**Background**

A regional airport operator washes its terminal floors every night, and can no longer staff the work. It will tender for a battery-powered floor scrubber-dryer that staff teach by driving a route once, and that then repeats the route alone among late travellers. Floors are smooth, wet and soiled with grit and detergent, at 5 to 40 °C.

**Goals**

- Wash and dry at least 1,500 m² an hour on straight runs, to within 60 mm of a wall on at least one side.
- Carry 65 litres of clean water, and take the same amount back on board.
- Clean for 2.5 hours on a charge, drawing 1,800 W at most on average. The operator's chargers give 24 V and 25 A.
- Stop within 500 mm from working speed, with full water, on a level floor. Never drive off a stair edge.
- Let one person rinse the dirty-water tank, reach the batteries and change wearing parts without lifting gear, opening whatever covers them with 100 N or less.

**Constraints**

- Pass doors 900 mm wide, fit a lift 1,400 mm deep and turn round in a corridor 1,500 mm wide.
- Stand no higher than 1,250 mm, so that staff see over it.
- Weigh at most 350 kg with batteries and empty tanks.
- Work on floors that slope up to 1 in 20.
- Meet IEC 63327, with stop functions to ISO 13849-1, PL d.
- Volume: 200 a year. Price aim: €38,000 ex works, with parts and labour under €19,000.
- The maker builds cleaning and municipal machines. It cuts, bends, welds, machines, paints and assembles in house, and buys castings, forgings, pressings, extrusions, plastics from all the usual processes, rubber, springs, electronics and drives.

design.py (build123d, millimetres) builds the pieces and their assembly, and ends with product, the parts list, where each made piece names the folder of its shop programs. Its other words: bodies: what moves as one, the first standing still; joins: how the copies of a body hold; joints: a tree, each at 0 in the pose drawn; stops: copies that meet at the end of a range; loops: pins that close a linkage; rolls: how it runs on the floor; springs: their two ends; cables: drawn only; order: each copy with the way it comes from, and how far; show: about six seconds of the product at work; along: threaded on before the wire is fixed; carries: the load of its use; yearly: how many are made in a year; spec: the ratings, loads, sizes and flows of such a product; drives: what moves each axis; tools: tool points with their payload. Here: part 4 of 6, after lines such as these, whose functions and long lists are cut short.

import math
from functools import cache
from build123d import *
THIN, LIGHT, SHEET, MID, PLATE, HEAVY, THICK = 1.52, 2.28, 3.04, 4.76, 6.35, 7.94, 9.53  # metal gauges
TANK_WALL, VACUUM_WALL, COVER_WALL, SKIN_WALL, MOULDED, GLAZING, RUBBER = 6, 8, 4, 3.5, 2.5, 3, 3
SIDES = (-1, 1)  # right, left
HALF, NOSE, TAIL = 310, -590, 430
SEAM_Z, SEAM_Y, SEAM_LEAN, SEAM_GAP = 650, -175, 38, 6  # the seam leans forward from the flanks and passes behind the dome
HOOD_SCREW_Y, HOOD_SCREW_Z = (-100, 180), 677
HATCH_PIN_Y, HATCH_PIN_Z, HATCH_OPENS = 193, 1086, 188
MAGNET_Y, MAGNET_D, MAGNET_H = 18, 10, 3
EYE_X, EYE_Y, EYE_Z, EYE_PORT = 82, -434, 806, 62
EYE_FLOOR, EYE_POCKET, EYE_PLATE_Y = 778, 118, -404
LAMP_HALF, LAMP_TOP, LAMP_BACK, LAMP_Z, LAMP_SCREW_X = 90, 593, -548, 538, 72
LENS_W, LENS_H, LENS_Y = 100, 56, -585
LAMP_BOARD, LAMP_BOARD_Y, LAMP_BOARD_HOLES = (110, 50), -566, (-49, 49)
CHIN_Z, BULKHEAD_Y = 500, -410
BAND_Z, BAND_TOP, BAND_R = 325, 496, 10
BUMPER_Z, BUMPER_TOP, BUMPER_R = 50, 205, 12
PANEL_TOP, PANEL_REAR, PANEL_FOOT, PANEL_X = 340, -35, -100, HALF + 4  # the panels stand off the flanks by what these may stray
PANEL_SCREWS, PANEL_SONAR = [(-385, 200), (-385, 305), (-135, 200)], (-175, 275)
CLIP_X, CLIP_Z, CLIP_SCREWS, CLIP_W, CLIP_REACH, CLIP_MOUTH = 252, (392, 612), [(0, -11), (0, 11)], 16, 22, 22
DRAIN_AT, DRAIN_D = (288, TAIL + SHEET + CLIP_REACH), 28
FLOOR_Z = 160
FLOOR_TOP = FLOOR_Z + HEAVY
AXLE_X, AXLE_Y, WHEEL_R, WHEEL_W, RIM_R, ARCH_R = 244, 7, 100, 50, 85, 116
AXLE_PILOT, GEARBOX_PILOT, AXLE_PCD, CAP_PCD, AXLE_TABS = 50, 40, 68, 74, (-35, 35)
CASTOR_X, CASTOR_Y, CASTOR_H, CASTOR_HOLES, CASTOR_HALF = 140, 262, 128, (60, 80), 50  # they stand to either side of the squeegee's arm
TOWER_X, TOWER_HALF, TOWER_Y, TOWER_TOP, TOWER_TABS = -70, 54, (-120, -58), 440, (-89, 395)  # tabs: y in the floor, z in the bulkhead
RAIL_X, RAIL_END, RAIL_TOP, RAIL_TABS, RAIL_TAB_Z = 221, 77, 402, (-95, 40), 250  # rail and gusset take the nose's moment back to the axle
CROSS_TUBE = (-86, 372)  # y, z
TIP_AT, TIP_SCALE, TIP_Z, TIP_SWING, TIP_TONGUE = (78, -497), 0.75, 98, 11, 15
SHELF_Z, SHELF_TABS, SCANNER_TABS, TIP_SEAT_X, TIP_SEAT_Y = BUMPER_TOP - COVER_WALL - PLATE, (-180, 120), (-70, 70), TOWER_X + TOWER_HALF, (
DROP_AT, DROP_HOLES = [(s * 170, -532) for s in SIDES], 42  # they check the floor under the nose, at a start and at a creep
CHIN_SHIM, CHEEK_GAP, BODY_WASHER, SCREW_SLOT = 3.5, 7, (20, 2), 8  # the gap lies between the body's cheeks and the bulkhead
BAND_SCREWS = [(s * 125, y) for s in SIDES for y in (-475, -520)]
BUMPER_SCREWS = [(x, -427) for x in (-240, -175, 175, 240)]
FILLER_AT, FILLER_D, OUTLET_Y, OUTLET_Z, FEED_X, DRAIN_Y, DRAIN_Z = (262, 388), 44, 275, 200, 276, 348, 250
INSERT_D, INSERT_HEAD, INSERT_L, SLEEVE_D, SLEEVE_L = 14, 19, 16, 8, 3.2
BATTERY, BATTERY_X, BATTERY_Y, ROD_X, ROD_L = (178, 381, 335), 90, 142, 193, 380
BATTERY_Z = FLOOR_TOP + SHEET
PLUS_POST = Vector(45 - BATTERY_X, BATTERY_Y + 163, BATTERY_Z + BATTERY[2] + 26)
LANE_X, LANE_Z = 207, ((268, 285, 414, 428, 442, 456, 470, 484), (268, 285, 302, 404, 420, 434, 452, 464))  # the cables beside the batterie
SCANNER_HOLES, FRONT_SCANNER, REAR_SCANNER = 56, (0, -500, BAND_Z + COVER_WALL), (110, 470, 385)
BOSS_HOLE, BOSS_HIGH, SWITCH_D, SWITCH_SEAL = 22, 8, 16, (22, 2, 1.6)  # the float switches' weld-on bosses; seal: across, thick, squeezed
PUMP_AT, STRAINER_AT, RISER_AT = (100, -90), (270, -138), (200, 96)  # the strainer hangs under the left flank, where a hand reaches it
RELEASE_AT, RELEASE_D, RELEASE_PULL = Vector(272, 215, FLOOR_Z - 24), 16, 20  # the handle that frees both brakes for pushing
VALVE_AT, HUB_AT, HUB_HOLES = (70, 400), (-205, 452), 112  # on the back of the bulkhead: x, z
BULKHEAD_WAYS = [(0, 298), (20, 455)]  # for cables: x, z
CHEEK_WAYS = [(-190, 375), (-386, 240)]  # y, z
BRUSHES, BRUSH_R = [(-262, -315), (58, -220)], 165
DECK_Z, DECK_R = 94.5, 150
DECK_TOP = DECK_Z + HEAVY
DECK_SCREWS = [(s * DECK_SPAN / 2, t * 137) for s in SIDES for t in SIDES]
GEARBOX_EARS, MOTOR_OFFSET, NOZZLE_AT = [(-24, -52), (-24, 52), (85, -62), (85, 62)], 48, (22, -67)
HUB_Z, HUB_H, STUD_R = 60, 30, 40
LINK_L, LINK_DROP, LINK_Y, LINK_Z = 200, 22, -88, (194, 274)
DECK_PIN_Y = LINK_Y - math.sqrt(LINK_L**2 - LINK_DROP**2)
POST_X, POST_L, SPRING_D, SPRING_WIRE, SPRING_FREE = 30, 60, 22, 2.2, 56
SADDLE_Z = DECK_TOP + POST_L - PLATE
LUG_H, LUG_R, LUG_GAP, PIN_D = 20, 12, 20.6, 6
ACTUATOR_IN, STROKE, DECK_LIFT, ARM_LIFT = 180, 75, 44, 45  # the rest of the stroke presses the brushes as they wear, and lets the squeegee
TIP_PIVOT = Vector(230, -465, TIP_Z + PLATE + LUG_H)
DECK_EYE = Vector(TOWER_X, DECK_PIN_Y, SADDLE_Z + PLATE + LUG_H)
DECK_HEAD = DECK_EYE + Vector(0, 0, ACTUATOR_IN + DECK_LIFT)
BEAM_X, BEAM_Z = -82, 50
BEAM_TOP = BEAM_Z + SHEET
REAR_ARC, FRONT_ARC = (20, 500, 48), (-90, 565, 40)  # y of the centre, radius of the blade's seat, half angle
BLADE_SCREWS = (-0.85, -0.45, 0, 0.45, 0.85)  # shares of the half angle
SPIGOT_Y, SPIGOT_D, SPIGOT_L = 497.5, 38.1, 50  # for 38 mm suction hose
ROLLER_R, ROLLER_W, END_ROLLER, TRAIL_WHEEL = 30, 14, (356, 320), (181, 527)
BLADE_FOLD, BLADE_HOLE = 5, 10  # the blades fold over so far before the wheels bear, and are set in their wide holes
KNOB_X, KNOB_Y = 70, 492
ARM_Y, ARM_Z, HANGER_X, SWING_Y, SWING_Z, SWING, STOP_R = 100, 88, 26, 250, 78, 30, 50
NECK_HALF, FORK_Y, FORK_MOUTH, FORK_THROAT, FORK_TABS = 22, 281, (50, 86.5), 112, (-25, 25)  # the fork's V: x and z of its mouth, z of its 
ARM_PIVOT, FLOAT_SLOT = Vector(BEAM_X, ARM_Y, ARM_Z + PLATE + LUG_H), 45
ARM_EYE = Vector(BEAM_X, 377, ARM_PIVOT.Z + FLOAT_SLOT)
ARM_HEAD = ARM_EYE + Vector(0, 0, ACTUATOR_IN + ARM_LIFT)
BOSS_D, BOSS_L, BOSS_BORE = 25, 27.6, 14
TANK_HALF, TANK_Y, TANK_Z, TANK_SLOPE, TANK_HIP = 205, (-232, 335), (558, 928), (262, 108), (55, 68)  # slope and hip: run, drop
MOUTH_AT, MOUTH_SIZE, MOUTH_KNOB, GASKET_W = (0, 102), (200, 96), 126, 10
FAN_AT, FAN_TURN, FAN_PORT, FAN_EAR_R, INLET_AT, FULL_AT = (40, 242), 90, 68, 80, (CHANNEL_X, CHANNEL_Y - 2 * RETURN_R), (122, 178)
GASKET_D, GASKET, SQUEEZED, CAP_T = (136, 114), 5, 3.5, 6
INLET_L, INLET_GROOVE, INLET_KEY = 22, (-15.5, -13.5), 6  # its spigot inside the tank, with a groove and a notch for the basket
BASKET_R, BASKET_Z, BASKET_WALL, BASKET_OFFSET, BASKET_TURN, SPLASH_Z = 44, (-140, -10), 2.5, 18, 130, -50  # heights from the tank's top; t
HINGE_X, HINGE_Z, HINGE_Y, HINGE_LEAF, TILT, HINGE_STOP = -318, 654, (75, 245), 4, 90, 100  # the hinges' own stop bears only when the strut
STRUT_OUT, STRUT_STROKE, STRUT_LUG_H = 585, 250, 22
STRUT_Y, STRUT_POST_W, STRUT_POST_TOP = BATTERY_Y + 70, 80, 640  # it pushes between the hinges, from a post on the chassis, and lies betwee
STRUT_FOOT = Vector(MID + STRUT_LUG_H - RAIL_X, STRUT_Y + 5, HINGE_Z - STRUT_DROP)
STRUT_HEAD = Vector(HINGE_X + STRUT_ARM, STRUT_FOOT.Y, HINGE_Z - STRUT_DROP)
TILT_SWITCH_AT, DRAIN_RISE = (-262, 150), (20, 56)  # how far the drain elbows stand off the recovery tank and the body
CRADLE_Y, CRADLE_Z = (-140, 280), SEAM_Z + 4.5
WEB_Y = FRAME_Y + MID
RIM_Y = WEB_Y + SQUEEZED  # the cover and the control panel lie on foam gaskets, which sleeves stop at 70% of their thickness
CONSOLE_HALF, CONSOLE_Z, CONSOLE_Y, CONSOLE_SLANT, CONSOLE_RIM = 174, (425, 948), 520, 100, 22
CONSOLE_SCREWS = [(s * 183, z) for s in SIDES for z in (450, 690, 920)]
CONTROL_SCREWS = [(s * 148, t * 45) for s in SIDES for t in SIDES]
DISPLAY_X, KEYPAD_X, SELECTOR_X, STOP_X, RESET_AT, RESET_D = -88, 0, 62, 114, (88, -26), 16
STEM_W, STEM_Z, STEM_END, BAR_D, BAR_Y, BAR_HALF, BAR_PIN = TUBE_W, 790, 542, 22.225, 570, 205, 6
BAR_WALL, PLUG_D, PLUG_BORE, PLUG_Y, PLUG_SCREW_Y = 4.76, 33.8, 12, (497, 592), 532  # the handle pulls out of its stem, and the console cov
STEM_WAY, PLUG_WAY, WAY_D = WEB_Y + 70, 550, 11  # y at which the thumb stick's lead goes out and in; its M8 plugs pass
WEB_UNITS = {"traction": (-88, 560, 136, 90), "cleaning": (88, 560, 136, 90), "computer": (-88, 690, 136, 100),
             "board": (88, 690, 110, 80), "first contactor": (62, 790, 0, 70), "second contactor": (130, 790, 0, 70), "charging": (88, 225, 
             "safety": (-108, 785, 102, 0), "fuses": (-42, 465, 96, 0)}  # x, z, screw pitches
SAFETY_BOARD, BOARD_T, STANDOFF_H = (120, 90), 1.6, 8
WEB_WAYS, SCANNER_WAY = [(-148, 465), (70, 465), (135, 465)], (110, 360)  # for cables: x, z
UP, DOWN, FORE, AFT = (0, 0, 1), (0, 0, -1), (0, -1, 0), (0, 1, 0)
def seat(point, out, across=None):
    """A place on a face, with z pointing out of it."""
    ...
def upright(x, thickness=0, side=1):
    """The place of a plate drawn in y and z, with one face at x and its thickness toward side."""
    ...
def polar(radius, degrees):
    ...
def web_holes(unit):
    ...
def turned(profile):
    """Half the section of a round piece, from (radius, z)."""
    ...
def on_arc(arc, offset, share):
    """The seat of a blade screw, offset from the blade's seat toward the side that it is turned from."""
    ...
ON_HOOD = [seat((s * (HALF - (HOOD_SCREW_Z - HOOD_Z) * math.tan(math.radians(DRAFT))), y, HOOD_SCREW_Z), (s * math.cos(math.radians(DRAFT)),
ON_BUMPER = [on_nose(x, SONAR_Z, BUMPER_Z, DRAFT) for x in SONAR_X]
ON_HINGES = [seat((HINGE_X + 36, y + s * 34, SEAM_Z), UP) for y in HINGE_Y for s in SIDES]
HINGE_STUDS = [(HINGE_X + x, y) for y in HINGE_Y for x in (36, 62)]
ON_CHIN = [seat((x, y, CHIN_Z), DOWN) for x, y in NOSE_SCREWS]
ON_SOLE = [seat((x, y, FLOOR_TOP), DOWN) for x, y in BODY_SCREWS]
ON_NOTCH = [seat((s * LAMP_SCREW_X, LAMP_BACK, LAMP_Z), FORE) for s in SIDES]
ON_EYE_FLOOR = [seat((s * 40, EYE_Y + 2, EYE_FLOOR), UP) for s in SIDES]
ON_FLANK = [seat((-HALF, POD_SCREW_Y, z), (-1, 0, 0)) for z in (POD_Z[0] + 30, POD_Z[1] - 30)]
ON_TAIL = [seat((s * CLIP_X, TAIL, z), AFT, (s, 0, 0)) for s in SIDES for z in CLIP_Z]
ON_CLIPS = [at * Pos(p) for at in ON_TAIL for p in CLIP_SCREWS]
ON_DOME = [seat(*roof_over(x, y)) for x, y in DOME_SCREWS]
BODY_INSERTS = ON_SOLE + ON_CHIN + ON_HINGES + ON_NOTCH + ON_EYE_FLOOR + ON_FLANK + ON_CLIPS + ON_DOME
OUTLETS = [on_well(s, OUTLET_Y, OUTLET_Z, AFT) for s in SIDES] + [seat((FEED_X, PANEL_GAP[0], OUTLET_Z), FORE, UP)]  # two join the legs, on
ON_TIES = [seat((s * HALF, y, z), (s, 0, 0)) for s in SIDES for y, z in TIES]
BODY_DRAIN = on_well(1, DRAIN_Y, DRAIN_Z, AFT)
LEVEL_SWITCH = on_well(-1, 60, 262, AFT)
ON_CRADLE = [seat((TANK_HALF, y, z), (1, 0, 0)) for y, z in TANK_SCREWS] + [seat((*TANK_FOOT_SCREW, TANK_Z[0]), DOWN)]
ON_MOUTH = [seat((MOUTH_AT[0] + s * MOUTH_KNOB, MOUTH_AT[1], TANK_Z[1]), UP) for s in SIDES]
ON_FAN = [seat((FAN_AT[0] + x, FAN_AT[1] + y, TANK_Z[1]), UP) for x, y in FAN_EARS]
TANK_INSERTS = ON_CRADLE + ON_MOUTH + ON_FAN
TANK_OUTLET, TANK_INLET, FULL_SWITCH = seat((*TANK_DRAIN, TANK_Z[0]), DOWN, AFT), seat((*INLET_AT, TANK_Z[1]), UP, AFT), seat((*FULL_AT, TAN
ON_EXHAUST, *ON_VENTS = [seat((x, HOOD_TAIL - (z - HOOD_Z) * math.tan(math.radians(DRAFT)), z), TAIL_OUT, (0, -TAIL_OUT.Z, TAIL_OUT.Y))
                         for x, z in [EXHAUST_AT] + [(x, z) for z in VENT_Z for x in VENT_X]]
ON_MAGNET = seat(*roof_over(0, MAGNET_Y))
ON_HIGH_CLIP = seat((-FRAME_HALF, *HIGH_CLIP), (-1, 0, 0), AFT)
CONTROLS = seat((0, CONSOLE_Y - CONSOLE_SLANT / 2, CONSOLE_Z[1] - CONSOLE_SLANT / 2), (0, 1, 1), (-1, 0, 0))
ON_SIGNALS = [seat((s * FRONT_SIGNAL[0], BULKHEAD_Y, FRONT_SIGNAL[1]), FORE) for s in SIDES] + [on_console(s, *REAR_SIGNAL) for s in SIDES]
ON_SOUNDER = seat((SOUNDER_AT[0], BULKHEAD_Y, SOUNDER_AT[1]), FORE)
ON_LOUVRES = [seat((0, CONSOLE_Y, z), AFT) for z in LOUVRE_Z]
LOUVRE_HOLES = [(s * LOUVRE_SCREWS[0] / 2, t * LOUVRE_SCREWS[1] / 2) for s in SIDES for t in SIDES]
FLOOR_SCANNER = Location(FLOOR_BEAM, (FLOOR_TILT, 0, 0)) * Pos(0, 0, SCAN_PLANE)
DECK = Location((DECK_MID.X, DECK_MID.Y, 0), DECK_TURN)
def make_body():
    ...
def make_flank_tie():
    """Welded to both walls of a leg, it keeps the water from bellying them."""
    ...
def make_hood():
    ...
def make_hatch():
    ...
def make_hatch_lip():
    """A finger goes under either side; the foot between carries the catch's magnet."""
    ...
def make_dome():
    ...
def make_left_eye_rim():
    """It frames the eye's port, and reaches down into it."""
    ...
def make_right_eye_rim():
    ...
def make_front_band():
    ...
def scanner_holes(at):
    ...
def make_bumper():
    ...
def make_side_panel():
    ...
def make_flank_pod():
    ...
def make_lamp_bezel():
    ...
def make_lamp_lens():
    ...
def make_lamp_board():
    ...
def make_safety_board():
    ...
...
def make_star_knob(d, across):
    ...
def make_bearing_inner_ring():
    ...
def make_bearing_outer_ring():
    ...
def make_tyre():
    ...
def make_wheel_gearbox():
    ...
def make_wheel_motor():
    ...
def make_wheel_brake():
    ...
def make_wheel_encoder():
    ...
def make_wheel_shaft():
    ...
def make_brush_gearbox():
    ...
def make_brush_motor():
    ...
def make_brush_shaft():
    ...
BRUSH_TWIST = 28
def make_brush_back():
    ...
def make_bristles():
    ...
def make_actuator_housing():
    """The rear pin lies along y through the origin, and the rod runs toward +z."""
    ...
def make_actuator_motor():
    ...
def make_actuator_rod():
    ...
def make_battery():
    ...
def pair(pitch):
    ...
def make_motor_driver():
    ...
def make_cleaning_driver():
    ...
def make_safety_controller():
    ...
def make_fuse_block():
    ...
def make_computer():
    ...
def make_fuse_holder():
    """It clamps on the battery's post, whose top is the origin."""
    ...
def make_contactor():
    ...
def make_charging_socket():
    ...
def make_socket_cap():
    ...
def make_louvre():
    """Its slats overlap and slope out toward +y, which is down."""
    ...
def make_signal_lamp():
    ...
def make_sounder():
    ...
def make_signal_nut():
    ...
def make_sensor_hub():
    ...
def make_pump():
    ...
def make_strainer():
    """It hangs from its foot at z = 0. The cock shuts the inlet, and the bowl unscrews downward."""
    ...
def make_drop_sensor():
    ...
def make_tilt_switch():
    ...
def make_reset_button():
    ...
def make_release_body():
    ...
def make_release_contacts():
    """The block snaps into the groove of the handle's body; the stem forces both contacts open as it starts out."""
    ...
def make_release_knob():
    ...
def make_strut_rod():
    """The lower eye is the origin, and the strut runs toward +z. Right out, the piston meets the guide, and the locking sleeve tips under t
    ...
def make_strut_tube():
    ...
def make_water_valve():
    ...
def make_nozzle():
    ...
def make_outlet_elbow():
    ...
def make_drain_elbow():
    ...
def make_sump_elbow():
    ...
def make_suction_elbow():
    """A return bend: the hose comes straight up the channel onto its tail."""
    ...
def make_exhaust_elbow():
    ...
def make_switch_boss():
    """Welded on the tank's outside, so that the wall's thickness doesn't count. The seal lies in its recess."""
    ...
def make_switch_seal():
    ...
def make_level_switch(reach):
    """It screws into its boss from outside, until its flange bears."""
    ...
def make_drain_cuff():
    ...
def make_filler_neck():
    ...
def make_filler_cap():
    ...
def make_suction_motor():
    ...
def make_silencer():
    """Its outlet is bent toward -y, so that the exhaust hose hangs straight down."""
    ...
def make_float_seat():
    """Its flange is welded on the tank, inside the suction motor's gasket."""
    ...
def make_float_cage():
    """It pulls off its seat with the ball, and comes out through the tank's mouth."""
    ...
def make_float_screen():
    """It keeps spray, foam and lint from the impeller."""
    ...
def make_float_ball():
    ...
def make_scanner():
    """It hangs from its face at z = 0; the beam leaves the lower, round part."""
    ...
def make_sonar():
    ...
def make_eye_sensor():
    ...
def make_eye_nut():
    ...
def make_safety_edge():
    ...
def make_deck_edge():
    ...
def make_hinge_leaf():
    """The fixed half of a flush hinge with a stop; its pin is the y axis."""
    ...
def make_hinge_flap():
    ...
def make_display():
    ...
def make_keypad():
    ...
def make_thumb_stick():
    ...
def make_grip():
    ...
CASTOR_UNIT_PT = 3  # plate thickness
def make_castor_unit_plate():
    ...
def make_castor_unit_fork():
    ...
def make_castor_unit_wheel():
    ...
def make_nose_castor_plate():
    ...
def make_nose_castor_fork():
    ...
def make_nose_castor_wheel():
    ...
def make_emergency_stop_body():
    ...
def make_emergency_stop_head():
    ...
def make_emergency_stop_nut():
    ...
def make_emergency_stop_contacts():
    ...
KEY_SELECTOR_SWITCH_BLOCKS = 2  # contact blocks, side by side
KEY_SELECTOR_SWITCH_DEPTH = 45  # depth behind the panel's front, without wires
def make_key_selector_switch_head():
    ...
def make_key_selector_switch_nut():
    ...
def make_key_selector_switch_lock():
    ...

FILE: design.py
def make_key_selector_switch_contacts():
    deep = KEY_SELECTOR_SWITCH_DEPTH - 20
    with BuildPart() as block:
        with Locations((0, 0, -16)):
            Box(30, 34, 8)  # carrier, snapped on the barrel
        with Locations((0, 0, -14)):
            Cylinder(11, 4, mode=Mode.SUBTRACT)
        revolve(turned([(10.6, -14.6), (12, -14.6), (12, -13.4), (11, -13.4), (10.6, -14.2)]))  # catch
        with Locations((0, 0, -20 - deep / 2)):
            with GridLocations(20, 1, KEY_SELECTOR_SWITCH_BLOCKS, 1):
                Box(9.8, 40, deep)
        with Locations((0, 0, -KEY_SELECTOR_SWITCH_DEPTH)):
            with GridLocations(20, 30, KEY_SELECTOR_SWITCH_BLOCKS, 2):
                Cylinder(3.3, 8, mode=Mode.SUBTRACT)
        with Locations((0, 0, -KEY_SELECTOR_SWITCH_DEPTH + 3)):
            with GridLocations(20, 30, KEY_SELECTOR_SWITCH_BLOCKS, 2):
                Cylinder(2.9, 2)  # terminal screws
                with Locations((0, 0, -1)):
                    Box(5, 0.8, 1.2, mode=Mode.SUBTRACT)
        with Locations((0, 0, -KEY_SELECTOR_SWITCH_DEPTH + 8)):
            with GridLocations(20, 40, KEY_SELECTOR_SWITCH_BLOCKS, 2):
                Box(5, 8, 4, mode=Mode.SUBTRACT)  # wire entries
    return block.part


# ---- Where the copies stand

HOME = Location()
FLIP = Rot(180, 0, 0)


def lifted(seats, by):
    return [at * Pos(0, 0, by) for at in seats]


def on_circle(frames, radius, z, count=4, start=45):
    return [at * Pos(*polar(radius, start + 360 * k / count), z) for at in frames for k in range(count)]


def standing(points, z):
    return [Pos(x, y, z) for x, y in points]


def lug_at(pin, foot, axis):
    return Plane(pin, Vector(foot).cross(-Vector(axis)), axis).location


def lugs_at(pin, foot, inner, thickness, axis=(1, 0, 0)):
    """A pair of lugs on a pin along axis, with their feet toward foot."""
    return [lug_at(pin + Vector(axis) * x, foot, axis) for x in (-inner - thickness, inner)]


AXLES = [seat((s * AXLE_X, AXLE_Y, WHEEL_R), (s, 0, 0), FORE) for s in SIDES]
CASTORS = [Location((BEAM_X + s * CASTOR_X, CASTOR_Y, CASTOR_H), -90) for s in SIDES]
NOSE_CASTOR = Location((*TIP_AT, TIP_Z), -90)
BRUSH_AXES = standing(BRUSHES, 0)
LOCKED = [at * Rot(0, 0, turn) for at, turn in zip(BRUSH_AXES, (-2 * BRUSH_TWIST, 0))]  # each hub drives its studs into the keyholes' ends
ACTUATORS = [seat(head, DOWN, FORE) for head in (DECK_HEAD, ARM_HEAD)]
ACTUATOR_PINS = (DECK_EYE, DECK_HEAD, ARM_EYE, ARM_HEAD)
LINK_ENDS = [(s, Vector(0, LINK_Y, z), Vector(0, DECK_PIN_Y, z - LINK_DROP)) for z in LINK_Z for s in SIDES]
LINK_PIVOTS = [seat(end + Vector(TOWER_X + s * TOWER_HALF, 0, 0), (s, 0, 0)) for k in (1, 2) for s, end in [(link[0], link[k]) for link in LINK_ENDS]]
ARM_PIVOTS = [seat((BEAM_X + s * HANGER_X, ARM_Y, ARM_PIVOT.Z), (s, 0, 0)) for s in SIDES]
BEAM = Pos(BEAM_X, 0, 0)
ROLLER_SEATS = [BEAM * Pos(s * END_ROLLER[0], END_ROLLER[1], BEAM_TOP) for s in SIDES] + [BEAM * seat((s * TRAIL_WHEEL[0], TRAIL_WHEEL[1], ROLLER_R + BLADE_FOLD), (s, 0, 0)) for s in SIDES]
TIP_PIVOTS = [seat(TIP_PIVOT + Vector(0, s * HANGER_X, 0), (0, s, 0)) for s in SIDES]
TIP_SPRING = Vector(*TIP_AT, TIP_Z + PLATE)
STRUT = seat(STRUT_FOOT + Vector(0, -5, 0), STRUT_HEAD - STRUT_FOOT, DOWN)
RELEASE = seat(RELEASE_AT + Vector(MID, 0, 0), (1, 0, 0))
HOSE_CLIPS = [at * Pos(DRAIN_AT[0] - CLIP_X, 0, SHEET) for at in ON_TAIL] + [ON_HIGH_CLIP]
CUFFS = [Pos((at * Pos(0, 0, CLIP_REACH)).position + Vector(0, 0, CLIP_W / 2)) for at in (HOSE_CLIPS[4], HOSE_CLIPS[3])]  # recovery tank's, clean tank's
ON_WEB = {unit: seat((x, WEB_Y, z), AFT, (-1, 0, 0)) for unit, (x, z, _, _) in WEB_UNITS.items()}
BOARD_POSTS = [seat((x, WEB_Y, z), AFT) for x, z in web_holes("board")]
ON_PANEL = CONTROLS * Pos(0, 0, SQUEEZED + LIGHT)
ON_BOSSES = lifted([LEVEL_SWITCH, FULL_SWITCH], BOSS_HIGH)
BASKET = TANK_INLET * Rot(0, 0, BASKET_TURN)
VALVE, HUB = (seat((x, BULKHEAD_Y + MID, z), AFT, (way, 0, 0)) for (x, z), way in ((VALVE_AT, -1), (HUB_AT, 1)))
HINGES = [Pos(HINGE_X, y, HINGE_Z) for y in HINGE_Y]
MOUTH, FAN = Pos(*MOUTH_AT, TANK_Z[1]), Location((*FAN_AT, TANK_Z[1]), FAN_TURN)
EXHAUST, SILENCER = ON_EXHAUST * Pos(0, 0, -COVER_WALL) * FLIP, FAN * seat((45, -75, 38), FORE)
EYES = [seat((s * EYE_X, EYE_PLATE_Y, EYE_Z), FORE) for s in SIDES]
BAR = Pos(0, BAR_Y, STEM_Z)
BOSS_Z = SWING_Z + PLATE + 1.2

AT = {
    "Axle plate": [Plane((x, AXLE_Y, WHEEL_R), FORE, (1, 0, 0)).location for x in (-AXLE_X, AXLE_X - HEAVY)],
    "Castor bracket": standing([(BEAM_X + s * CASTOR_X, CASTOR_Y) for s in SIDES], CASTOR_H),
    "Arm hanger": lugs_at(ARM_PIVOT, UP, HANGER_X - HEAVY, HEAVY),
    "Tower cheek": [upright(TOWER_X + s * TOWER_HALF, HEAVY, -s) for s in SIDES],
    "Actuator lug": [at for pin, foot in ((DECK_EYE, DOWN), (DECK_HEAD, UP), (ARM_HEAD, AFT)) for at in lugs_at(pin, foot, LUG_GAP / 2, MID)],
    "Float lug": lugs_at(ARM_EYE, DOWN, LUG_GAP / 2, MID),
    "Panel post": [upright(s * PANEL_X, MID, -s) for s in SIDES],
    "Side panel": [upright(s * PANEL_X, COVER_WALL, s) for s in SIDES],
    "Spindle screw": on_circle(AXLES, AXLE_PCD / 2, 8),
    "Bearing": [at * Pos(0, 0, BEARING_Z + k * BEARING_W) for at in AXLES for k in (0, 1)],
    "Cap screw": on_circle(AXLES, CAP_PCD / 2, CAP_Z),
    "Tip lug": lugs_at(TIP_PIVOT, UP, HANGER_X - HEAVY, HEAVY, AFT),
    "Nose castor bolt": [at * FLIP for at in standing(TIP_BOLTS, TIP_Z - TIP_SCALE * CASTOR_UNIT_PT)],
    "Drop sensor": [at * FLIP for at in standing(DROP_AT, SHELF_Z)],
    "Drop screw": [at * FLIP for at in standing(DROP_SCREWS, SHELF_Z - 4)],
    "Strut lug": [lug_at(STRUT_FOOT, (-1, 0, 0), AFT), lug_at(STRUT_HEAD, UP, AFT)],
    "Strut screw": [seat(pin, FORE) for pin in (STRUT_FOOT, STRUT_HEAD)],
    "Castor bolt": [at * Pos(s * CASTOR_HOLES[1] / 2, t * CASTOR_HOLES[0] / 2, -3) * FLIP for at in CASTORS for s in SIDES for t in SIDES],
    "Actuator pin": [seat(pin + Vector(LUG_GAP / 2 + MID, 0, 0), (1, 0, 0)) for pin in ACTUATOR_PINS],
    "Deck link": [Plane((a + b) / 2 + Vector(TOWER_X + s * (TOWER_HALF + 1.5), 0, 0), a - b, (s, 0, 0)).location for s, a, b in LINK_ENDS],
    "Pivot screw": LINK_PIVOTS + ARM_PIVOTS + TIP_PIVOTS,
    "Deck lug": [upright(TOWER_X + s * TOWER_HALF, THICK, -s) for s in SIDES],
    "Post": standing([(TOWER_X + s * POST_X, DECK_PIN_Y) for s in SIDES], DECK_TOP),
    "Gearbox screw": [at * Pos(x, y, DECK_TOP + 12) for at in BRUSH_AXES for x, y in GEARBOX_EARS],
    "Hub screw": [at * Pos(0, 0, HUB_Z - 2) * FLIP for at in BRUSH_AXES],
    "Drive stud": [at * FLIP for at in on_circle(BRUSH_AXES, STUD_R, HUB_Z, 3, 0)],
    "Deck cover screw": [DECK * Pos(x, y, DECK_TOP + SKIN_WALL) for x, y in DECK_SCREWS],
    "Skirt screw": [DECK * at for at in ON_SKIRT],
    "Skirt nut": [DECK * at * Pos(0, 0, -THIN - RUBBER - SKIN_WALL + 0.35) * FLIP for at in ON_SKIRT],
    "Arm ear": lugs_at(ARM_PIVOT, DOWN, HANGER_X + 1.5, PLATE) + lugs_at(TIP_PIVOT, DOWN, HANGER_X + 1.5, PLATE, AFT),
    "Swing bush": [Pos(BEAM_X, SWING_Y, BOSS_Z) * FLIP, Pos(BEAM_X, SWING_Y, BOSS_Z + BOSS_L)],
    "Beam boss": standing([(BEAM_X + s * KNOB_X, KNOB_Y) for s in SIDES], BEAM_TOP),
    "Wheel lug": [upright(BEAM_X + s * TRAIL_WHEEL[0], PLATE, -s) for s in SIDES],
    "Blade screw": [BEAM * on_arc(arc, way * (RUBBER + THIN), share) for arc, way in ((REAR_ARC, 1), (FRONT_ARC, -1)) for share in BLADE_SCREWS],
    "Roller screw": ROLLER_SEATS,
    "Roller nut": [at * Pos(0, 0, -SHEET) * FLIP for at in ROLLER_SEATS[:2]],
    "Battery": standing([(s * BATTERY_X, BATTERY_Y) for s in SIDES], BATTERY_Z),
    "Battery nut": standing([(s * ROD_X, BATTERY_Y) for s in SIDES], BATTERY_Z + BATTERY[2] + PLATE) + [Pos(s * ROD_X, BATTERY_Y, FLOOR_Z) * FLIP for s in SIDES],
    "Pump screw": standing(floor_unit_holes("pump", PUMP_AT), FLOOR_TOP + 4) + [at * FLIP for at in standing(floor_unit_holes("strainer", STRAINER_AT), FLOOR_Z - 4)],
    "Bulkhead screw": [at * Pos(x, y, 4) for at, pitch in ((VALVE, 56), (HUB, HUB_HOLES)) for x, y in pair(pitch)],
    "Web screw": [seat((x, WEB_Y + 4, z), AFT) for unit in WEB_UNITS if unit != "board" for x, z in web_holes(unit)],
    "Board screw": lifted(BOARD_POSTS, STANDOFF_H + BOARD_T),
    "Scanner screw": standing(scanner_holes(FRONT_SCANNER), FRONT_SCANNER[2] + MID) + standing(scanner_holes(REAR_SCANNER), REAR_SCANNER[2] + MID)
    + [FLOOR_SCANNER * Pos(x, y, MID) for x, y in pair(SCANNER_HOLES)],
    "Console screw": [seat((x, RIM_Y + SKIN_WALL, z), AFT) for x, z in CONSOLE_SCREWS],
    "Gasket sleeve": [seat((x, RIM_Y, z), FORE) for x, z in CONSOLE_SCREWS] + [CONTROLS * Pos(p) for p in CONTROL_SCREWS],
    "Louvre screw": [at * Pos(x, y, MOULDED) for at in ON_LOUVRES for x, y in LOUVRE_HOLES],
    "Louvre nut": [at * Pos(x, y, -SKIN_WALL) * FLIP for at in ON_LOUVRES for x, y in LOUVRE_HOLES],
    "Signal nut": [at * FLIP for at in lifted([*ON_SIGNALS[:2], ON_SOUNDER], -MID) + lifted(ON_SIGNALS[2:], -SKIN_WALL)],
    "Control screw": [ON_PANEL * Pos(p) for p in CONTROL_SCREWS],
    "Control nut": [CONTROLS * Pos(x, y, -SKIN_WALL) * FLIP for x, y in CONTROL_SCREWS],
    "Housing screw": [BAR * at for at in lifted(ON_BAR, SLEEVE_L)],
    "Grip": [BAR * seat((s * (BAR_HALF - 130), 0, 0), (s, 0, 0)) for s in SIDES],
    "Bumper screw": standing(BUMPER_SCREWS, BUMPER_TOP),
    "Band screw": [at * FLIP for at in standing(BAND_SCREWS, BAND_Z)],
    "Panel screw": [seat((s * (PANEL_X + COVER_WALL), y, z), (s, 0, 0)) for s in SIDES for y, z in PANEL_SCREWS],
    "Sonar": ON_BUMPER + [seat((s * (PANEL_X + COVER_WALL), *PANEL_SONAR), (s, 0, 0)) for s in SIDES],
    "Body washer": lifted(ON_SOLE, HEAVY) + lifted(ON_CHIN, CHIN_SHIM + MID),
    "Sleeve": ON_NOTCH + ON_FLANK + ON_DOME,
    "Large grommet": [seat((x, WEB_Y, z), AFT) for x, z in WEB_WAYS],
    "Small grommet": [seat((x, BULKHEAD_Y, z), FORE) for x, z in BULKHEAD_WAYS] + [seat((SCANNER_WAY[0], WEB_Y, SCANNER_WAY[1]), AFT)],
    "Stem grommet": [seat((STEM_W / 2, STEM_WAY, STEM_Z), (1, 0, 0))],
    "Plate grommet": standing([(s * RISER_AT[0], RISER_AT[1]) for s in SIDES], FLOOR_TOP) + [seat((TOWER_X + s * TOWER_HALF, *way), (s, 0, 0)) for way in CHEEK_WAYS for s in SIDES],
    "Handle screw": [seat((s * STEM_W / 2, PLUG_SCREW_Y, STEM_Z), (s, 0, 0)) for s in SIDES],
    "Cable clip": [Location((s * ROD_X, BATTERY_Y, z), 90 - 90 * s) for s, heights in zip(SIDES, LANE_Z) for z in heights],
    "Trim screw": lifted(ON_NOTCH + ON_FLANK, SLEEVE_L) + lifted(ON_CLIPS, SHEET),
    "Eye screw": lifted(ON_EYE_FLOOR, THIN),
    "Dome screw": lifted(ON_DOME, SLEEVE_L),
    "Eye nut": [at * Pos(0, 0, -THIN) * FLIP for at in EYES],
    "Lamp screw": [seat((x, LAMP_BOARD_Y, LAMP_Z), AFT) for x in LAMP_BOARD_HOLES],
    "Hinge screw": lifted(ON_HINGES, HINGE_LEAF),
    "Hinge nut": standing(HINGE_STUDS, CRADLE_Z + SHEET),
    "Rubber foot": standing([(HALF - 40, y) for y in HOOD_SCREW_Y], CRADLE_Z),
    "Tank screw": lifted(ON_CRADLE, SHEET),
    "Fan screw": lifted(ON_FAN, 10),
    "Cap knob": lifted([*ON_MOUTH, MOUTH], SQUEEZED + CAP_T),
    "Beam knob": standing([(BEAM_X + s * KNOB_X, KNOB_Y) for s in SIDES], SWING_Z + PLATE),
    "Hood screw": ON_HOOD,
    "Cradle nut": [at * FLIP for at in lifted(ON_HOOD, -COVER_WALL - SHEET)],
    "Clip screw": lifted(HOSE_CLIPS, CLIP_STRIP),
}


def each(places, piece):
    return [at * piece for at in places]


if __name__ == "__main__":
    assembly = Compound(children=[
        Pos(0, 0, FLOOR_Z) * make_floor_plate(),  # Floor plate-1
        *each(AT["Axle plate"], make_axle_plate()),  # Axle plate
        *each(AT["Castor bracket"], make_castor_bracket()),  # Castor bracket
        *each([at * FLIP for at in lifted(AT["Castor bolt"], -CASTOR_UNIT_PT - MID)], make_nut(8, 6.8)),  # Castor nut
        *each(AT["Arm hanger"], make_arm_hanger()),  # Arm hanger
        *each(AT["Tower cheek"], make_tower_cheek()),  # Tower cheek
        Pos(DECK_HEAD + Vector(0, 0, LUG_H)) * make_tower_bridge(),  # Tower bridge-1
        *each(AT["Actuator lug"], make_actuator_lug()),  # Actuator lug
        HOME * make_bulkhead(),  # Bulkhead-1
        Pos(0, 0, FRONT_SCANNER[2]) * make_scanner_shelf(),  # Scanner shelf-1
        FLOOR_SCANNER * make_scanner_hanger(),  # Scanner hanger-1
        Pos(0, 0, SHELF_Z) * make_bumper_shelf(),  # Bumper shelf-1
        upright(-RAIL_X) * make_side_gusset(),  # Side gusset-1
        upright(RAIL_X, PLATE, -1) * make_side_rail(),  # Side rail-1
        seat((-RAIL_X, *CROSS_TUBE), (1, 0, 0)) * make_cross_tube(),  # Cross tube-1
        Plane.XZ.offset(-FORK_Y - PLATE).location * Pos(BEAM_X, 0) * make_centring_fork(),  # Centring fork-1
        lug_at(RELEASE_AT, UP, (1, 0, 0)) * make_release_lug(),  # Release lug-1
        RELEASE * make_release_body(),  # Release body-1
        RELEASE * make_release_knob(),  # Release knob-1
        RELEASE * make_release_contacts(),  # Release contacts-1
        *each(AT["Tip lug"], make_tip_lug()),  # Tip lug
        upright(TIP_SEAT_X, PLATE, -1) * make_tip_seat(),  # Tip seat-1
        Pos(0, 0, TIP_Z) * make_tip_arm(),  # Tip arm-1

        *each([Pos(*TIP_AT, SHELF_Z) * FLIP, Pos(TIP_SPRING)], make_spring_cup()),  # Spring cup
        Pos(TIP_SPRING) * make_tip_spring(),  # Tip spring-1
        NOSE_CASTOR * make_nose_castor_plate(),  # Nose castor plate-1
        NOSE_CASTOR * make_nose_castor_fork(),  # Nose castor fork-1
        NOSE_CASTOR * make_nose_castor_wheel(),  # Nose castor wheel-1
        *each(AT["Nose castor bolt"], make_hexagon_bolt(6, 10)),  # Nose castor bolt
        *each(AT["Drop sensor"], make_drop_sensor()),  # Drop sensor
        *each(AT["Drop screw"], make_button_screw(5, 10)),  # Drop screw
        *each(AT["Panel post"], make_panel_post()),  # Panel post
        Pos(0, BATTERY_Y, FLOOR_TOP) * make_battery_tray(),  # Battery tray-1
        HOME * make_console_frame(),  # Console frame-1
        Pos(0, 0, REAR_SCANNER[2]) * make_rear_shelf(),  # Rear shelf-1
        seat((0, WEB_Y, STEM_Z), AFT) * make_handle_stem(),  # Handle stem-1
        *each(AT["Large grommet"], make_grommet("Large", MID)),  # Large grommet
        *each(AT["Small grommet"], make_grommet("Small", MID)),  # Small grommet
        *each(AT["Plate grommet"], make_grommet("Plate", HEAVY)),  # Plate grommet
        *each(AT["Stem grommet"], make_grommet("Stem", 2)),  # Stem grommet
        *each(AXLES, make_wheel_gearbox()),  # Wheel gearbox
        *each(AXLES, make_wheel_motor()),  # Wheel motor
        *each(AXLES, make_wheel_brake()),  # Wheel brake
        *each(AXLES, make_wheel_encoder()),  # Wheel encoder
        *each(AXLES, make_wheel_shaft()),  # Wheel shaft
        *each(AXLES, make_spindle()),  # Spindle
        *each(AT["Spindle screw"], make_cap_screw(6, 30)),  # Spindle screw
        *each(AT["Bearing"], make_bearing_inner_ring()),  # Bearing inner ring
        *each(AT["Bearing"], make_bearing_outer_ring()),  # Bearing outer ring
        *each(lifted(AXLES, BEARING_END + 0.05), make_circlip()),  # Circlip
        *each(AXLES, make_wheel_centre()),  # Wheel centre
        *each(AXLES, make_tyre()),  # Tyre
        *each(lifted(AXLES, CAP_Z + CAP_HUB / 2), make_key(14)),  # Wheel key
        *each(AXLES, make_drive_cap()),  # Drive cap
        *each(lifted(AT["Cap screw"], CAP_FLANGE), make_coupling_bush()),  # Coupling bush
        *each(AT["Cap screw"], make_shoulder_screw(8, 10)),  # Cap screw
        *each(CASTORS, make_castor_unit_plate()),  # Castor plate
        *each(CASTORS, make_castor_unit_fork()),  # Castor fork
        *each(CASTORS, make_castor_unit_wheel()),  # Castor wheel
        *each(AT["Castor bolt"], make_hexagon_bolt(8, 16)),  # Castor bolt
        *each(ACTUATORS, make_actuator_housing()),  # Actuator housing
        *each(ACTUATORS, make_actuator_motor()),  # Actuator motor
        *each([at * Pos(0, 0, out) for at, out in zip(ACTUATORS, (DECK_LIFT, ARM_LIFT))], make_actuator_rod()),  # Actuator rod
        *each(AT["Actuator pin"], make_actuator_pin()),  # Actuator pin
        *each(lifted(AT["Actuator pin"], -PIN_GRIP - 0.75), make_e_clip()),  # Pin clip
        *each(AT["Deck link"], make_deck_link()),  # Deck link
        *each([at * Pos(0, 0, 1.5) * FLIP for at in AT["Pivot screw"]], make_flanged_bush(10)),  # Pivot bush
        *each(AT["Pivot screw"], make_shoulder_screw(10, 10)),  # Pivot screw
        Pos(0, 0, DECK_Z) * make_deck_plate(),  # Deck plate-1
        *each(AT["Deck lug"], make_deck_lug()),  # Deck lug
        Pos(TOWER_X, DECK_PIN_Y, SADDLE_Z) * make_saddle(),  # Saddle-1
        *each(AT["Post"], make_deck_spring()),  # Deck spring
        *each(AT["Post"], make_shoulder_screw(10, POST_L)),  # Spring post
        *each([at * Pos(0, 0, -HEAVY) * FLIP for at in AT["Post"]], make_nut(8, 4)),  # Post nut
        *each(lifted(BRUSH_AXES, DECK_TOP), make_brush_gearbox()),  # Brush gearbox
        *each(lifted(BRUSH_AXES, DECK_TOP), make_brush_motor()),  # Brush motor
        *each(lifted(BRUSH_AXES, DECK_TOP), make_brush_shaft()),  # Brush shaft
        *each(AT["Gearbox screw"], make_cap_screw(8, 35)),  # Gearbox screw
        *each([at * FLIP for at in lifted(AT["Gearbox screw"], -12 - HEAVY)], make_lock_nut(8)),  # Gearbox nut
        *each(lifted(BRUSH_AXES, HUB_Z + HUB_H / 2), make_key(20)),  # Brush key
        *each(lifted(BRUSH_AXES, HUB_Z), make_brush_hub()),  # Brush hub
        *each(lifted(BRUSH_AXES, HUB_Z - 2), make_hub_washer()),  # Hub washer
        *each(AT["Hub screw"], make_button_screw(8, 16)),  # Hub screw
        *each(AT["Drive stud"], make_shoulder_screw(8, 10)),  # Drive stud
        *each(LOCKED, make_brush_back()),  # Brush back
        *each(LOCKED, make_bristles()),  # Bristles
        *each([at * Pos(*NOZZLE_AT, DECK_TOP) for at in BRUSH_AXES], make_nozzle()),  # Nozzle
        DECK * make_deck_cover(),  # Deck cover-1
        *each(AT["Deck cover screw"], make_button_screw(5, 12)),  # Deck cover screw
        DECK * make_deck_edge(),  # Deck edge-1
        DECK * make_deck_skirt(),  # Deck skirt-1
        DECK * make_skirt_band(),  # Skirt band-1
        *each(AT["Skirt screw"], make_button_screw(5, 16)),  # Skirt screw
        *each(AT["Skirt nut"], make_lock_nut(5)),  # Skirt nut
        BEAM * Pos(0, 0, ARM_Z) * make_lift_arm(),  # Lift arm-1
        *each(AT["Arm ear"], make_arm_ear()),  # Arm ear
        *each(AT["Float lug"], make_float_lug()),  # Float lug
        BEAM * Pos(0, SWING_Y, BOSS_Z) * make_pivot_boss(),  # Pivot boss-1
        *each(AT["Swing bush"], make_flanged_bush(12)),  # Swing bush
        BEAM * Pos(0, SWING_Y - STOP_R, ARM_Z) * FLIP * make_cap_screw(8, 12),  # Swing stop-1
        BEAM * Pos(0, SWING_Y - STOP_R, ARM_Z + PLATE) * make_nut(8, 4),  # Stop lock nut-1
        BEAM * Pos(0, 0, SWING_Z) * make_swing_arm(),  # Swing arm-1
        BEAM * Pos(0, SWING_Y, SWING_Z + PLATE) * make_shoulder_screw(12, 30),  # Swing pin-1
        BEAM * Pos(0, SWING_Y, SWING_Z) * FLIP * make_nut(10, 5),  # Swing nut-1
        BEAM * Pos(0, 0, BEAM_Z) * make_beam_plate(),  # Beam plate-1
        BEAM * make_rear_rib(),  # Rear rib-1
        BEAM * make_front_rib(),  # Front rib-1
        BEAM * make_rear_blade(),  # Rear blade-1
        BEAM * make_front_blade(),  # Front blade-1
        BEAM * make_rear_strap(),  # Rear strap-1
        BEAM * make_front_strap(),  # Front strap-1
        *each(AT["Blade screw"], make_button_screw(5, 10)),  # Blade screw
        *each(AT["Beam boss"], make_beam_boss()),  # Beam boss
        BEAM * Pos(0, SPIGOT_Y, BEAM_TOP) * make_spigot(),  # Spigot-1
        *each(AT["Wheel lug"], make_wheel_lug()),  # Wheel lug
        *each(lifted(ROLLER_SEATS, 1.7), make_roller()),  # Roller
        *each(AT["Roller screw"], make_shoulder_screw(8, 16)),  # Roller screw
        *each(AT["Roller nut"], make_lock_nut(6)),  # Roller nut
        *each(AT["Beam knob"], make_star_knob(8, 40)),  # Beam knob
        *each(AT["Battery"], make_battery()),  # Battery
        Pos(0, BATTERY_Y, BATTERY_Z + BATTERY[2]) * make_battery_bar(),  # Battery bar-1
        *each(standing([(s * ROD_X, BATTERY_Y) for s in SIDES], FLOOR_Z + ROD_L - 13), make_rod()),  # Battery rod
        *each(AT["Cable clip"], make_cable_clip()),  # Cable clip
        Pos(PLUS_POST) * make_fuse_holder(),  # Main fuse-1
        *each(AT["Battery nut"], make_lock_nut(8)),  # Battery nut
        Pos(*PUMP_AT, FLOOR_TOP) * make_pump(),  # Pump-1
        Pos(*STRAINER_AT, FLOOR_Z) * make_strainer(),  # Strainer-1
        *each(AT["Pump screw"], make_button_screw(5, 12)),  # Pump screw
        VALVE * make_water_valve(),  # Water valve-1
        HUB * make_sensor_hub(),  # Sensor hub-1
        *each(AT["Bulkhead screw"], make_button_screw(5, 10)),  # Bulkhead screw
        ON_WEB["traction"] * make_motor_driver(),  # Traction driver-1
        ON_WEB["cleaning"] * make_cleaning_driver(),  # Cleaning driver-1
        ON_WEB["computer"] * make_computer(),  # Computer-1
        ON_WEB["first contactor"] * make_contactor(),  # Contactor-1
        ON_WEB["second contactor"] * make_contactor(),  # Second contactor-1
        ON_WEB["safety"] * make_safety_controller(),  # Safety controller-1
        ON_WEB["fuses"] * make_fuse_block(),  # Fuse block-1
        ON_WEB["charging"] * make_charging_socket(),  # Charging socket-1
        ON_WEB["charging"] * make_socket_cap(),  # Socket cap-1
        *each(AT["Web screw"], make_button_screw(5, 10)),  # Web screw
        *each(BOARD_POSTS, make_standoff()),  # Standoff
        ON_WEB["board"] * Pos(0, 0, STANDOFF_H) * make_safety_board(),  # Safety board-1
        *each(AT["Board screw"], make_pan_screw(3, 6)),  # Board screw
        *each([Pos(FRONT_SCANNER), Pos(REAR_SCANNER), FLOOR_SCANNER], make_scanner()),  # Scanner
        *each(AT["Scanner screw"], make_button_screw(5, 14)),  # Scanner screw
        HOME * make_console_cover(),  # Console cover-1
        Plane.XZ.offset(-RIM_Y).location * make_console_gasket(),  # Console gasket-1
        *each(AT["Gasket sleeve"], make_sleeve(SQUEEZED)),  # Gasket sleeve
        *each(AT["Console screw"], make_button_screw(5, 12)),  # Console screw
        seat((0, CONSOLE_Y, STEM_Z), AFT) * make_stem_seal(),  # Stem seal-1
        *each(ON_LOUVRES, make_louvre()),  # Louvre
        *each(AT["Louvre screw"], make_button_screw(4, 12)),  # Louvre screw
        *each(AT["Louvre nut"], make_lock_nut(4)),  # Louvre nut
        *each(ON_SIGNALS, make_signal_lamp()),  # Signal lamp
        ON_SOUNDER * make_sounder(),  # Sounder-1
        *each(AT["Signal nut"], make_signal_nut()),  # Signal nut
        CONTROLS * Pos(0, 0, SQUEEZED - GASKET) * make_control_gasket(),  # Control gasket-1
        CONTROLS * Pos(0, 0, SQUEEZED) * make_control_panel(),  # Control panel-1
        *each(AT["Control screw"], make_button_screw(4, 16)),  # Control screw
        *each(AT["Control nut"], make_lock_nut(4)),  # Control nut
        ON_PANEL * Pos(DISPLAY_X, 0) * make_display(),  # Display-1
        ON_PANEL * Pos(KEYPAD_X, 0) * make_keypad(),  # Keypad-1
        ON_PANEL * Pos(RESET_AT) * make_reset_button(),  # Reset button-1
        ON_PANEL * Pos(SELECTOR_X, 0) * make_key_selector_switch_head(),  # Selector head-1
        ON_PANEL * Pos(SELECTOR_X, 0) * make_key_selector_switch_nut(),  # Selector nut-1
        ON_PANEL * Pos(SELECTOR_X, 0) * make_key_selector_switch_lock(),  # Selector key-1
        ON_PANEL * Pos(SELECTOR_X, 0) * make_key_selector_switch_contacts(),  # Selector contacts-1
        ON_PANEL * Pos(STOP_X, 0) * make_emergency_stop_body(),  # Stop body-1
        ON_PANEL * Pos(STOP_X, 0) * make_emergency_stop_nut(),  # Stop nut-1
        ON_PANEL * Pos(STOP_X, 0) * make_emergency_stop_head(),  # Stop button-1
        ON_PANEL * Pos(STOP_X, 0) * make_emergency_stop_contacts(),  # Stop contacts-1
        BAR * make_handle_housing(),  # Handle housing-1
        seat((0, PLUG_Y[0], STEM_Z), AFT) * make_handle_plug(),  # Handle plug-1
        *each(AT["Handle screw"], make_button_screw(6, 12)),  # Handle screw
        BAR * make_grip_bar(),  # Grip bar-1
        BAR * make_spring_pin(),  # Bar pin-1
        *each(AT["Housing screw"], make_button_screw(5, 10)),  # Housing screw
        *each(AT["Grip"], make_grip()),  # Grip
        BAR * ON_HOUSING * make_thumb_stick(),  # Thumb stick-1
        HOME * make_bumper(),  # Bumper-1
        HOME * make_safety_edge(),  # Safety edge-1
        *each(AT["Bumper screw"], make_button_screw(5, 10)),  # Bumper screw
        HOME * make_front_band(),  # Front band-1
        *each(AT["Band screw"], make_button_screw(5, 10)),  # Band screw
        *each(AT["Side panel"], make_side_panel()),  # Side panel
        *each(AT["Panel screw"], make_button_screw(5, 10)),  # Panel screw
        *each(AT["Sonar"], make_sonar()),  # Sonar
        HOME * make_body(),  # Body-1
        *each(BODY_INSERTS, make_insert_plug()),  # Body plug
        *each(BODY_INSERTS, make_insert()),  # Body insert
        *each(ON_TIES, make_flank_tie()),  # Flank tie
        *each(ON_CHIN, make_chin_shim()),  # Chin shim
        *each(AT["Body washer"], make_body_washer()),  # Body washer
        *each(lifted(AT["Body washer"], BODY_WASHER[1]), make_button_screw(6, 20)),  # Body screw
        *each(OUTLETS, make_outlet_elbow()),  # Outlet elbow
        *each([LEVEL_SWITCH, FULL_SWITCH], make_switch_boss()),  # Switch boss
        *each(ON_BOSSES, make_switch_seal()),  # Switch seal
        ON_BOSSES[0] * make_level_switch(68),  # Level switch-1
        Pos(*FILLER_AT, SEAM_Z) * make_filler_neck(),  # Filler neck-1
        Pos(*FILLER_AT, SEAM_Z) * make_filler_cap(),  # Filler cap-1
        HOME * make_lamp_bezel(),  # Lamp bezel-1
        seat((0, LENS_Y, LAMP_Z), FORE) * make_lamp_lens(),  # Lamp lens-1
        seat((0, LAMP_BOARD_Y, LAMP_Z), FORE) * make_lamp_board(),  # Lamp board-1
        *each(AT["Lamp screw"], make_pan_screw(2.9, 9.5)),  # Lamp screw
        HOME * make_eye_bracket(),  # Eye bracket-1
        *each(EYES, make_eye_sensor()),  # Eye sensor
        *each(AT["Eye nut"], make_eye_nut()),  # Eye nut
        *each(AT["Eye screw"], make_button_screw(6, 12)),  # Eye screw
        HOME * make_dome(),  # Dome-1
        HOME * make_right_eye_rim(),  # Right eye rim-1
        HOME * make_left_eye_rim(),  # Left eye rim-1
        *each(AT["Dome screw"], make_button_screw(6, 12)),  # Dome screw
        Plane((-HALF, 0, 0), AFT, (-1, 0, 0)).location * make_flank_pod(),  # Flank pod-1
        *each(ON_TAIL, make_clip_plate()),  # Clip plate
        *each(HOSE_CLIPS, make_hose_clip()),  # Hose clip
        *each(AT["Clip screw"], make_button_screw(5, 8)),  # Clip screw
        *each(CUFFS, make_drain_cuff()),  # Drain cuff
        *each(AT["Sleeve"], make_sleeve()),  # Sleeve
        *each(AT["Trim screw"], make_button_screw(6, 12)),  # Trim screw
        *each(HINGES, make_hinge_leaf()),  # Hinge leaf
        *each(HINGES, make_hinge_flap()),  # Hinge flap
        *each(AT["Hinge screw"], make_countersunk_screw()),  # Hinge screw
        *each(AT["Hinge nut"], make_lock_nut(6)),  # Hinge nut
        HOME * make_tank_cradle(),  # Tank cradle-1
        *each(AT["Cradle nut"], make_nut(5, 4.7)),  # Cradle nut
        *each(AT["Rubber foot"], make_rubber_foot()),  # Rubber foot
        HOME * make_recovery_tank(),  # Recovery tank-1
        *each(TANK_INSERTS, make_insert_plug()),  # Tank plug
        *each(TANK_INSERTS, make_insert()),  # Tank insert
        Pos(0, STRUT_Y) * upright(-RAIL_X) * make_strut_post(),  # Strut post-1
        *each(AT["Strut lug"], make_strut_lug()),  # Strut lug
        STRUT * make_strut_rod(),  # Strut rod-1
        STRUT * make_strut_tube(),  # Strut tube-1
        *each(AT["Strut screw"], make_shoulder_screw(8, 10)),  # Strut screw
        Pos(*TILT_SWITCH_AT, CRADLE_Z + SHEET) * make_tilt_switch(),  # Tilt switch-1
        *each(AT["Tank screw"], make_button_screw(6, 12)),  # Tank screw
        BODY_DRAIN * make_drain_elbow(),  # Drain elbow-1
        TANK_OUTLET * make_sump_elbow(),  # Sump elbow-1
        TANK_INLET * make_suction_elbow(),  # Suction elbow-1
        BASKET * make_debris_basket(),  # Debris basket-1
        BASKET * Pos(0, 0, sum(INLET_GROOVE) / 2) * make_basket_ring(),  # Basket ring-1
        ON_BOSSES[1] * make_level_switch(86),  # Full switch-1
        MOUTH * Pos(0, 0, SQUEEZED - GASKET) * make_lid_gasket(),  # Lid gasket-1
        MOUTH * Pos(0, 0, SQUEEZED) * make_tank_cap(),  # Tank cap-1
        *each(AT["Cap knob"], make_star_knob(6, 32)),  # Cap knob
        MOUTH * Pos(0, 0, SQUEEZED) * FLIP * make_lock_nut(6),  # Knob nut-1
        FAN * Pos(0, 0, SQUEEZED - GASKET) * make_tank_gasket(),  # Tank gasket-1
        FAN * make_float_seat(),  # Float seat-1
        FAN * make_float_cage(),  # Float cage-1
        FAN * make_float_ball(),  # Float ball-1
        FAN * make_float_screen(),  # Float screen-1
        FAN * make_suction_motor(),  # Suction motor-1
        *each(AT["Fan screw"], make_button_screw(6, 20)),  # Fan screw
        SILENCER * make_silencer(),  # Silencer-1
        HOME * make_hood(),  # Hood-1
        *each(AT["Hood screw"], make_button_screw(5, 12)),  # Hood screw
        HOME * make_hatch(),  # Hatch-1
        HOME * make_hatch_lip(),  # Hatch lip-1
        *each(lifted([ON_MAGNET], -MAGNET_H - 0.1) + lifted([ON_MAGNET], 0.5), make_magnet()),  # Magnet
        EXHAUST * make_exhaust_elbow(),  # Exhaust elbow-1
        HOME * make_hatch_bracket(),  # Hatch bracket-1
        HOME * make_hatch_strap(),  # Hatch strap-1
        seat((-30, HATCH_PIN_Y, HATCH_PIN_Z), (1, 0, 0)) * make_hatch_pin(),  # Hatch pin-1
    ])


# ---- The product

STEEL, STAINLESS, BLACK, WHITE = "mild steel S235", "stainless steel 304", "black paint", "#f1efe8 plastic"
CHASSIS = {"Floor plate": 1, "Axle plate": 2, "Castor bracket": 2, "Arm hanger": 2, "Tower cheek": 2, "Tower bridge": 1, "Actuator lug": 6, "Bulkhead": 1, "Scanner shelf": 1,
           "Bumper shelf": 1, "Tip lug": 2, "Tip seat": 1, "Side gusset": 1, "Side rail": 1, "Cross tube": 1, "Centring fork": 1, "Release lug": 1,
           "Panel post": 2, "Battery tray": 1, "Console frame": 1, "Rear shelf": 1, "Handle stem": 1, "Scanner hanger": 1}
MADE = [
    (STEEL, BLACK, [*CHASSIS, "Tip arm", "Spring cup", "Strut lug", "Deck link", "Saddle", "Lift arm", "Arm ear", "Float lug", "Pivot boss", "Swing arm", "Battery bar", "Eye bracket", "Control panel", "Tank cradle", "Clip plate"]),
    ("aluminium 5052-H32", BLACK, ["Deck plate", "Deck lug"]),
    (STEEL, "zinc steel", ["Grip bar"]),
    (STAINLESS, "stainless steel", ["Beam plate", "Rear rib", "Front rib", "Rear strap", "Front strap", "Beam boss", "Spigot", "Wheel lug", "Skirt band"]),
    ("stainless spring steel 301", "stainless steel", ["Deck spring", "Tip spring"]),
    ("alloy steel 42CrMo4", "zinc steel", ["Actuator pin"]),
    ("steel C45", "blackened steel", ["Spindle", "Drive cap"]),
    ("aluminium 6061-T6", "aluminium", ["Wheel centre", "Brush hub", "Handle plug"]),
    ("acetal (POM)", "white plastic", ["Roller"]),
    ("rubber NR", "#6b3a22 rubber", ["Rear blade", "Front blade"]),
    ("rubber EPDM", "black rubber", ["Deck skirt"]),
    ("foam", "black rubber", ["Tank gasket", "Lid gasket", "Console gasket", "Control gasket", "Stem seal"]),
    ("HDPE", WHITE, ["Body"]),
    ("HDPE", "dark grey plastic", ["Recovery tank", "Flank tie"]),
    ("ABS", WHITE, ["Hood", "Flank pod"]),
    ("ABS", "#17181b plastic", ["Front band", "Bumper", "Deck cover", "Console cover", "Side panel", "Lamp bezel", "Handle housing"]),
    ("PC", "#101014 plastic", ["Hatch", "Dome"]),
    ("acrylic", "#4f8dff plastic", ["Lamp lens"]),
    ("acrylic", "clear", ["Tank cap"]),
    ("PA12", "#17181b plastic", ["Hatch bracket", "Hatch strap", "Hatch lip"]),
    ("PA12", "#55565c plastic", ["Right eye rim", "Left eye rim"]),
    ("PA12", "yellow plastic", ["Debris basket"]),
    ("FR4", "green plastic", ["Lamp board", "Safety board"]),
    (STEEL, BLACK, ["Strut post"]),
]
PITCH = {3: 0.5, 5: 0.8, 6: 1, 8: 1.25, 10: 1.5, 16: 1.5, 22: 1.5, 24: 1.5, 50: 3}


def thread(male, d, z0, z1, at=(0, 0)):
    return {"male": male, "d": d, "pitch": PITCH[d], "from": [*at, z0], "to": [*at, z1]}


def unit(name, finish, material, grams, *threads):
    return {"bought": name, "finish": finish, "material": material, "grams": grams, **({"threads": list(threads)} if threads else {})}


def shoulder_screw(d, length, grams):
    size, reach = SHOULDER_SCREWS[d][:2]
    return unit(f"shoulder screw ISO 7379 {d}x{length} M{size}, A2, with locking patch", "stainless steel", "stainless steel", grams, thread(True, size, 0, -reach))


WHEEL_DRIVE = "geared DC motor 24 V 250 W, 30:1, with spring brake and encoder"
BRUSH_DRIVE = "geared DC motor 24 V 380 W, 160 rpm"
ACTUATOR = "linear actuator 24 V 70 W, 1500 N, 10 mm/s, stroke 75, self-locking, with limit switches and hall sensor"
CASTOR = "swivel castor, top plate 100 x 85, 100 x 32 polyurethane, 150 kg"
SMALL_CASTOR = "swivel castor, top plate 75 x 64, 75 x 24 polyurethane, 80 kg"
GAS_STRUT = f"gas strut 8/18, 300 N, stroke {STRUT_STROKE}, length {STRUT_OUT}, with 8 mm eyes, end damping and a locking sleeve that catches when it is out"
RELEASE_HANDLE = "latching pull handle for two Bowden cables, snap-in 16 mm, stroke 20, with sealed contact block 24 V, 2 NC, positive opening"
CONTACTOR = "DC contactor 24 V 125 A, coil 8 W, with mirror contact"
STOP_BUTTON = "emergency stop button 22 mm, 40 mm head, twist release, 2 NC"
SELECTOR = "panel key switch 22 mm, 3 positions, maintained, 1 NO and 1 changeover"
BRUSH, HINGE, FILLER = "scrubbing disc brush 330 mm, three keyholes", f"stainless flush hinge 92 mm with stop at {HINGE_STOP} degrees", "weld-on tank filler 44 mm with strainer and vented screw cap"
EYE, FLOAT = "wide-angle optical obstacle sensor M24, 12 V 1 W, with nut", "float shut-off 68 mm: weld-on seat, push-on cage and ball"
WELD_IN = "blind spin-weld insert 14 x 16 with conical head, polyethylene plug with brass M6 thread"
INSERT, PLUG = unit(WELD_IN, "brass", "brass", 4, thread(False, 6, 0, 2 - INSERT_L)), unit(WELD_IN, "white plastic", "HDPE", 1.5)
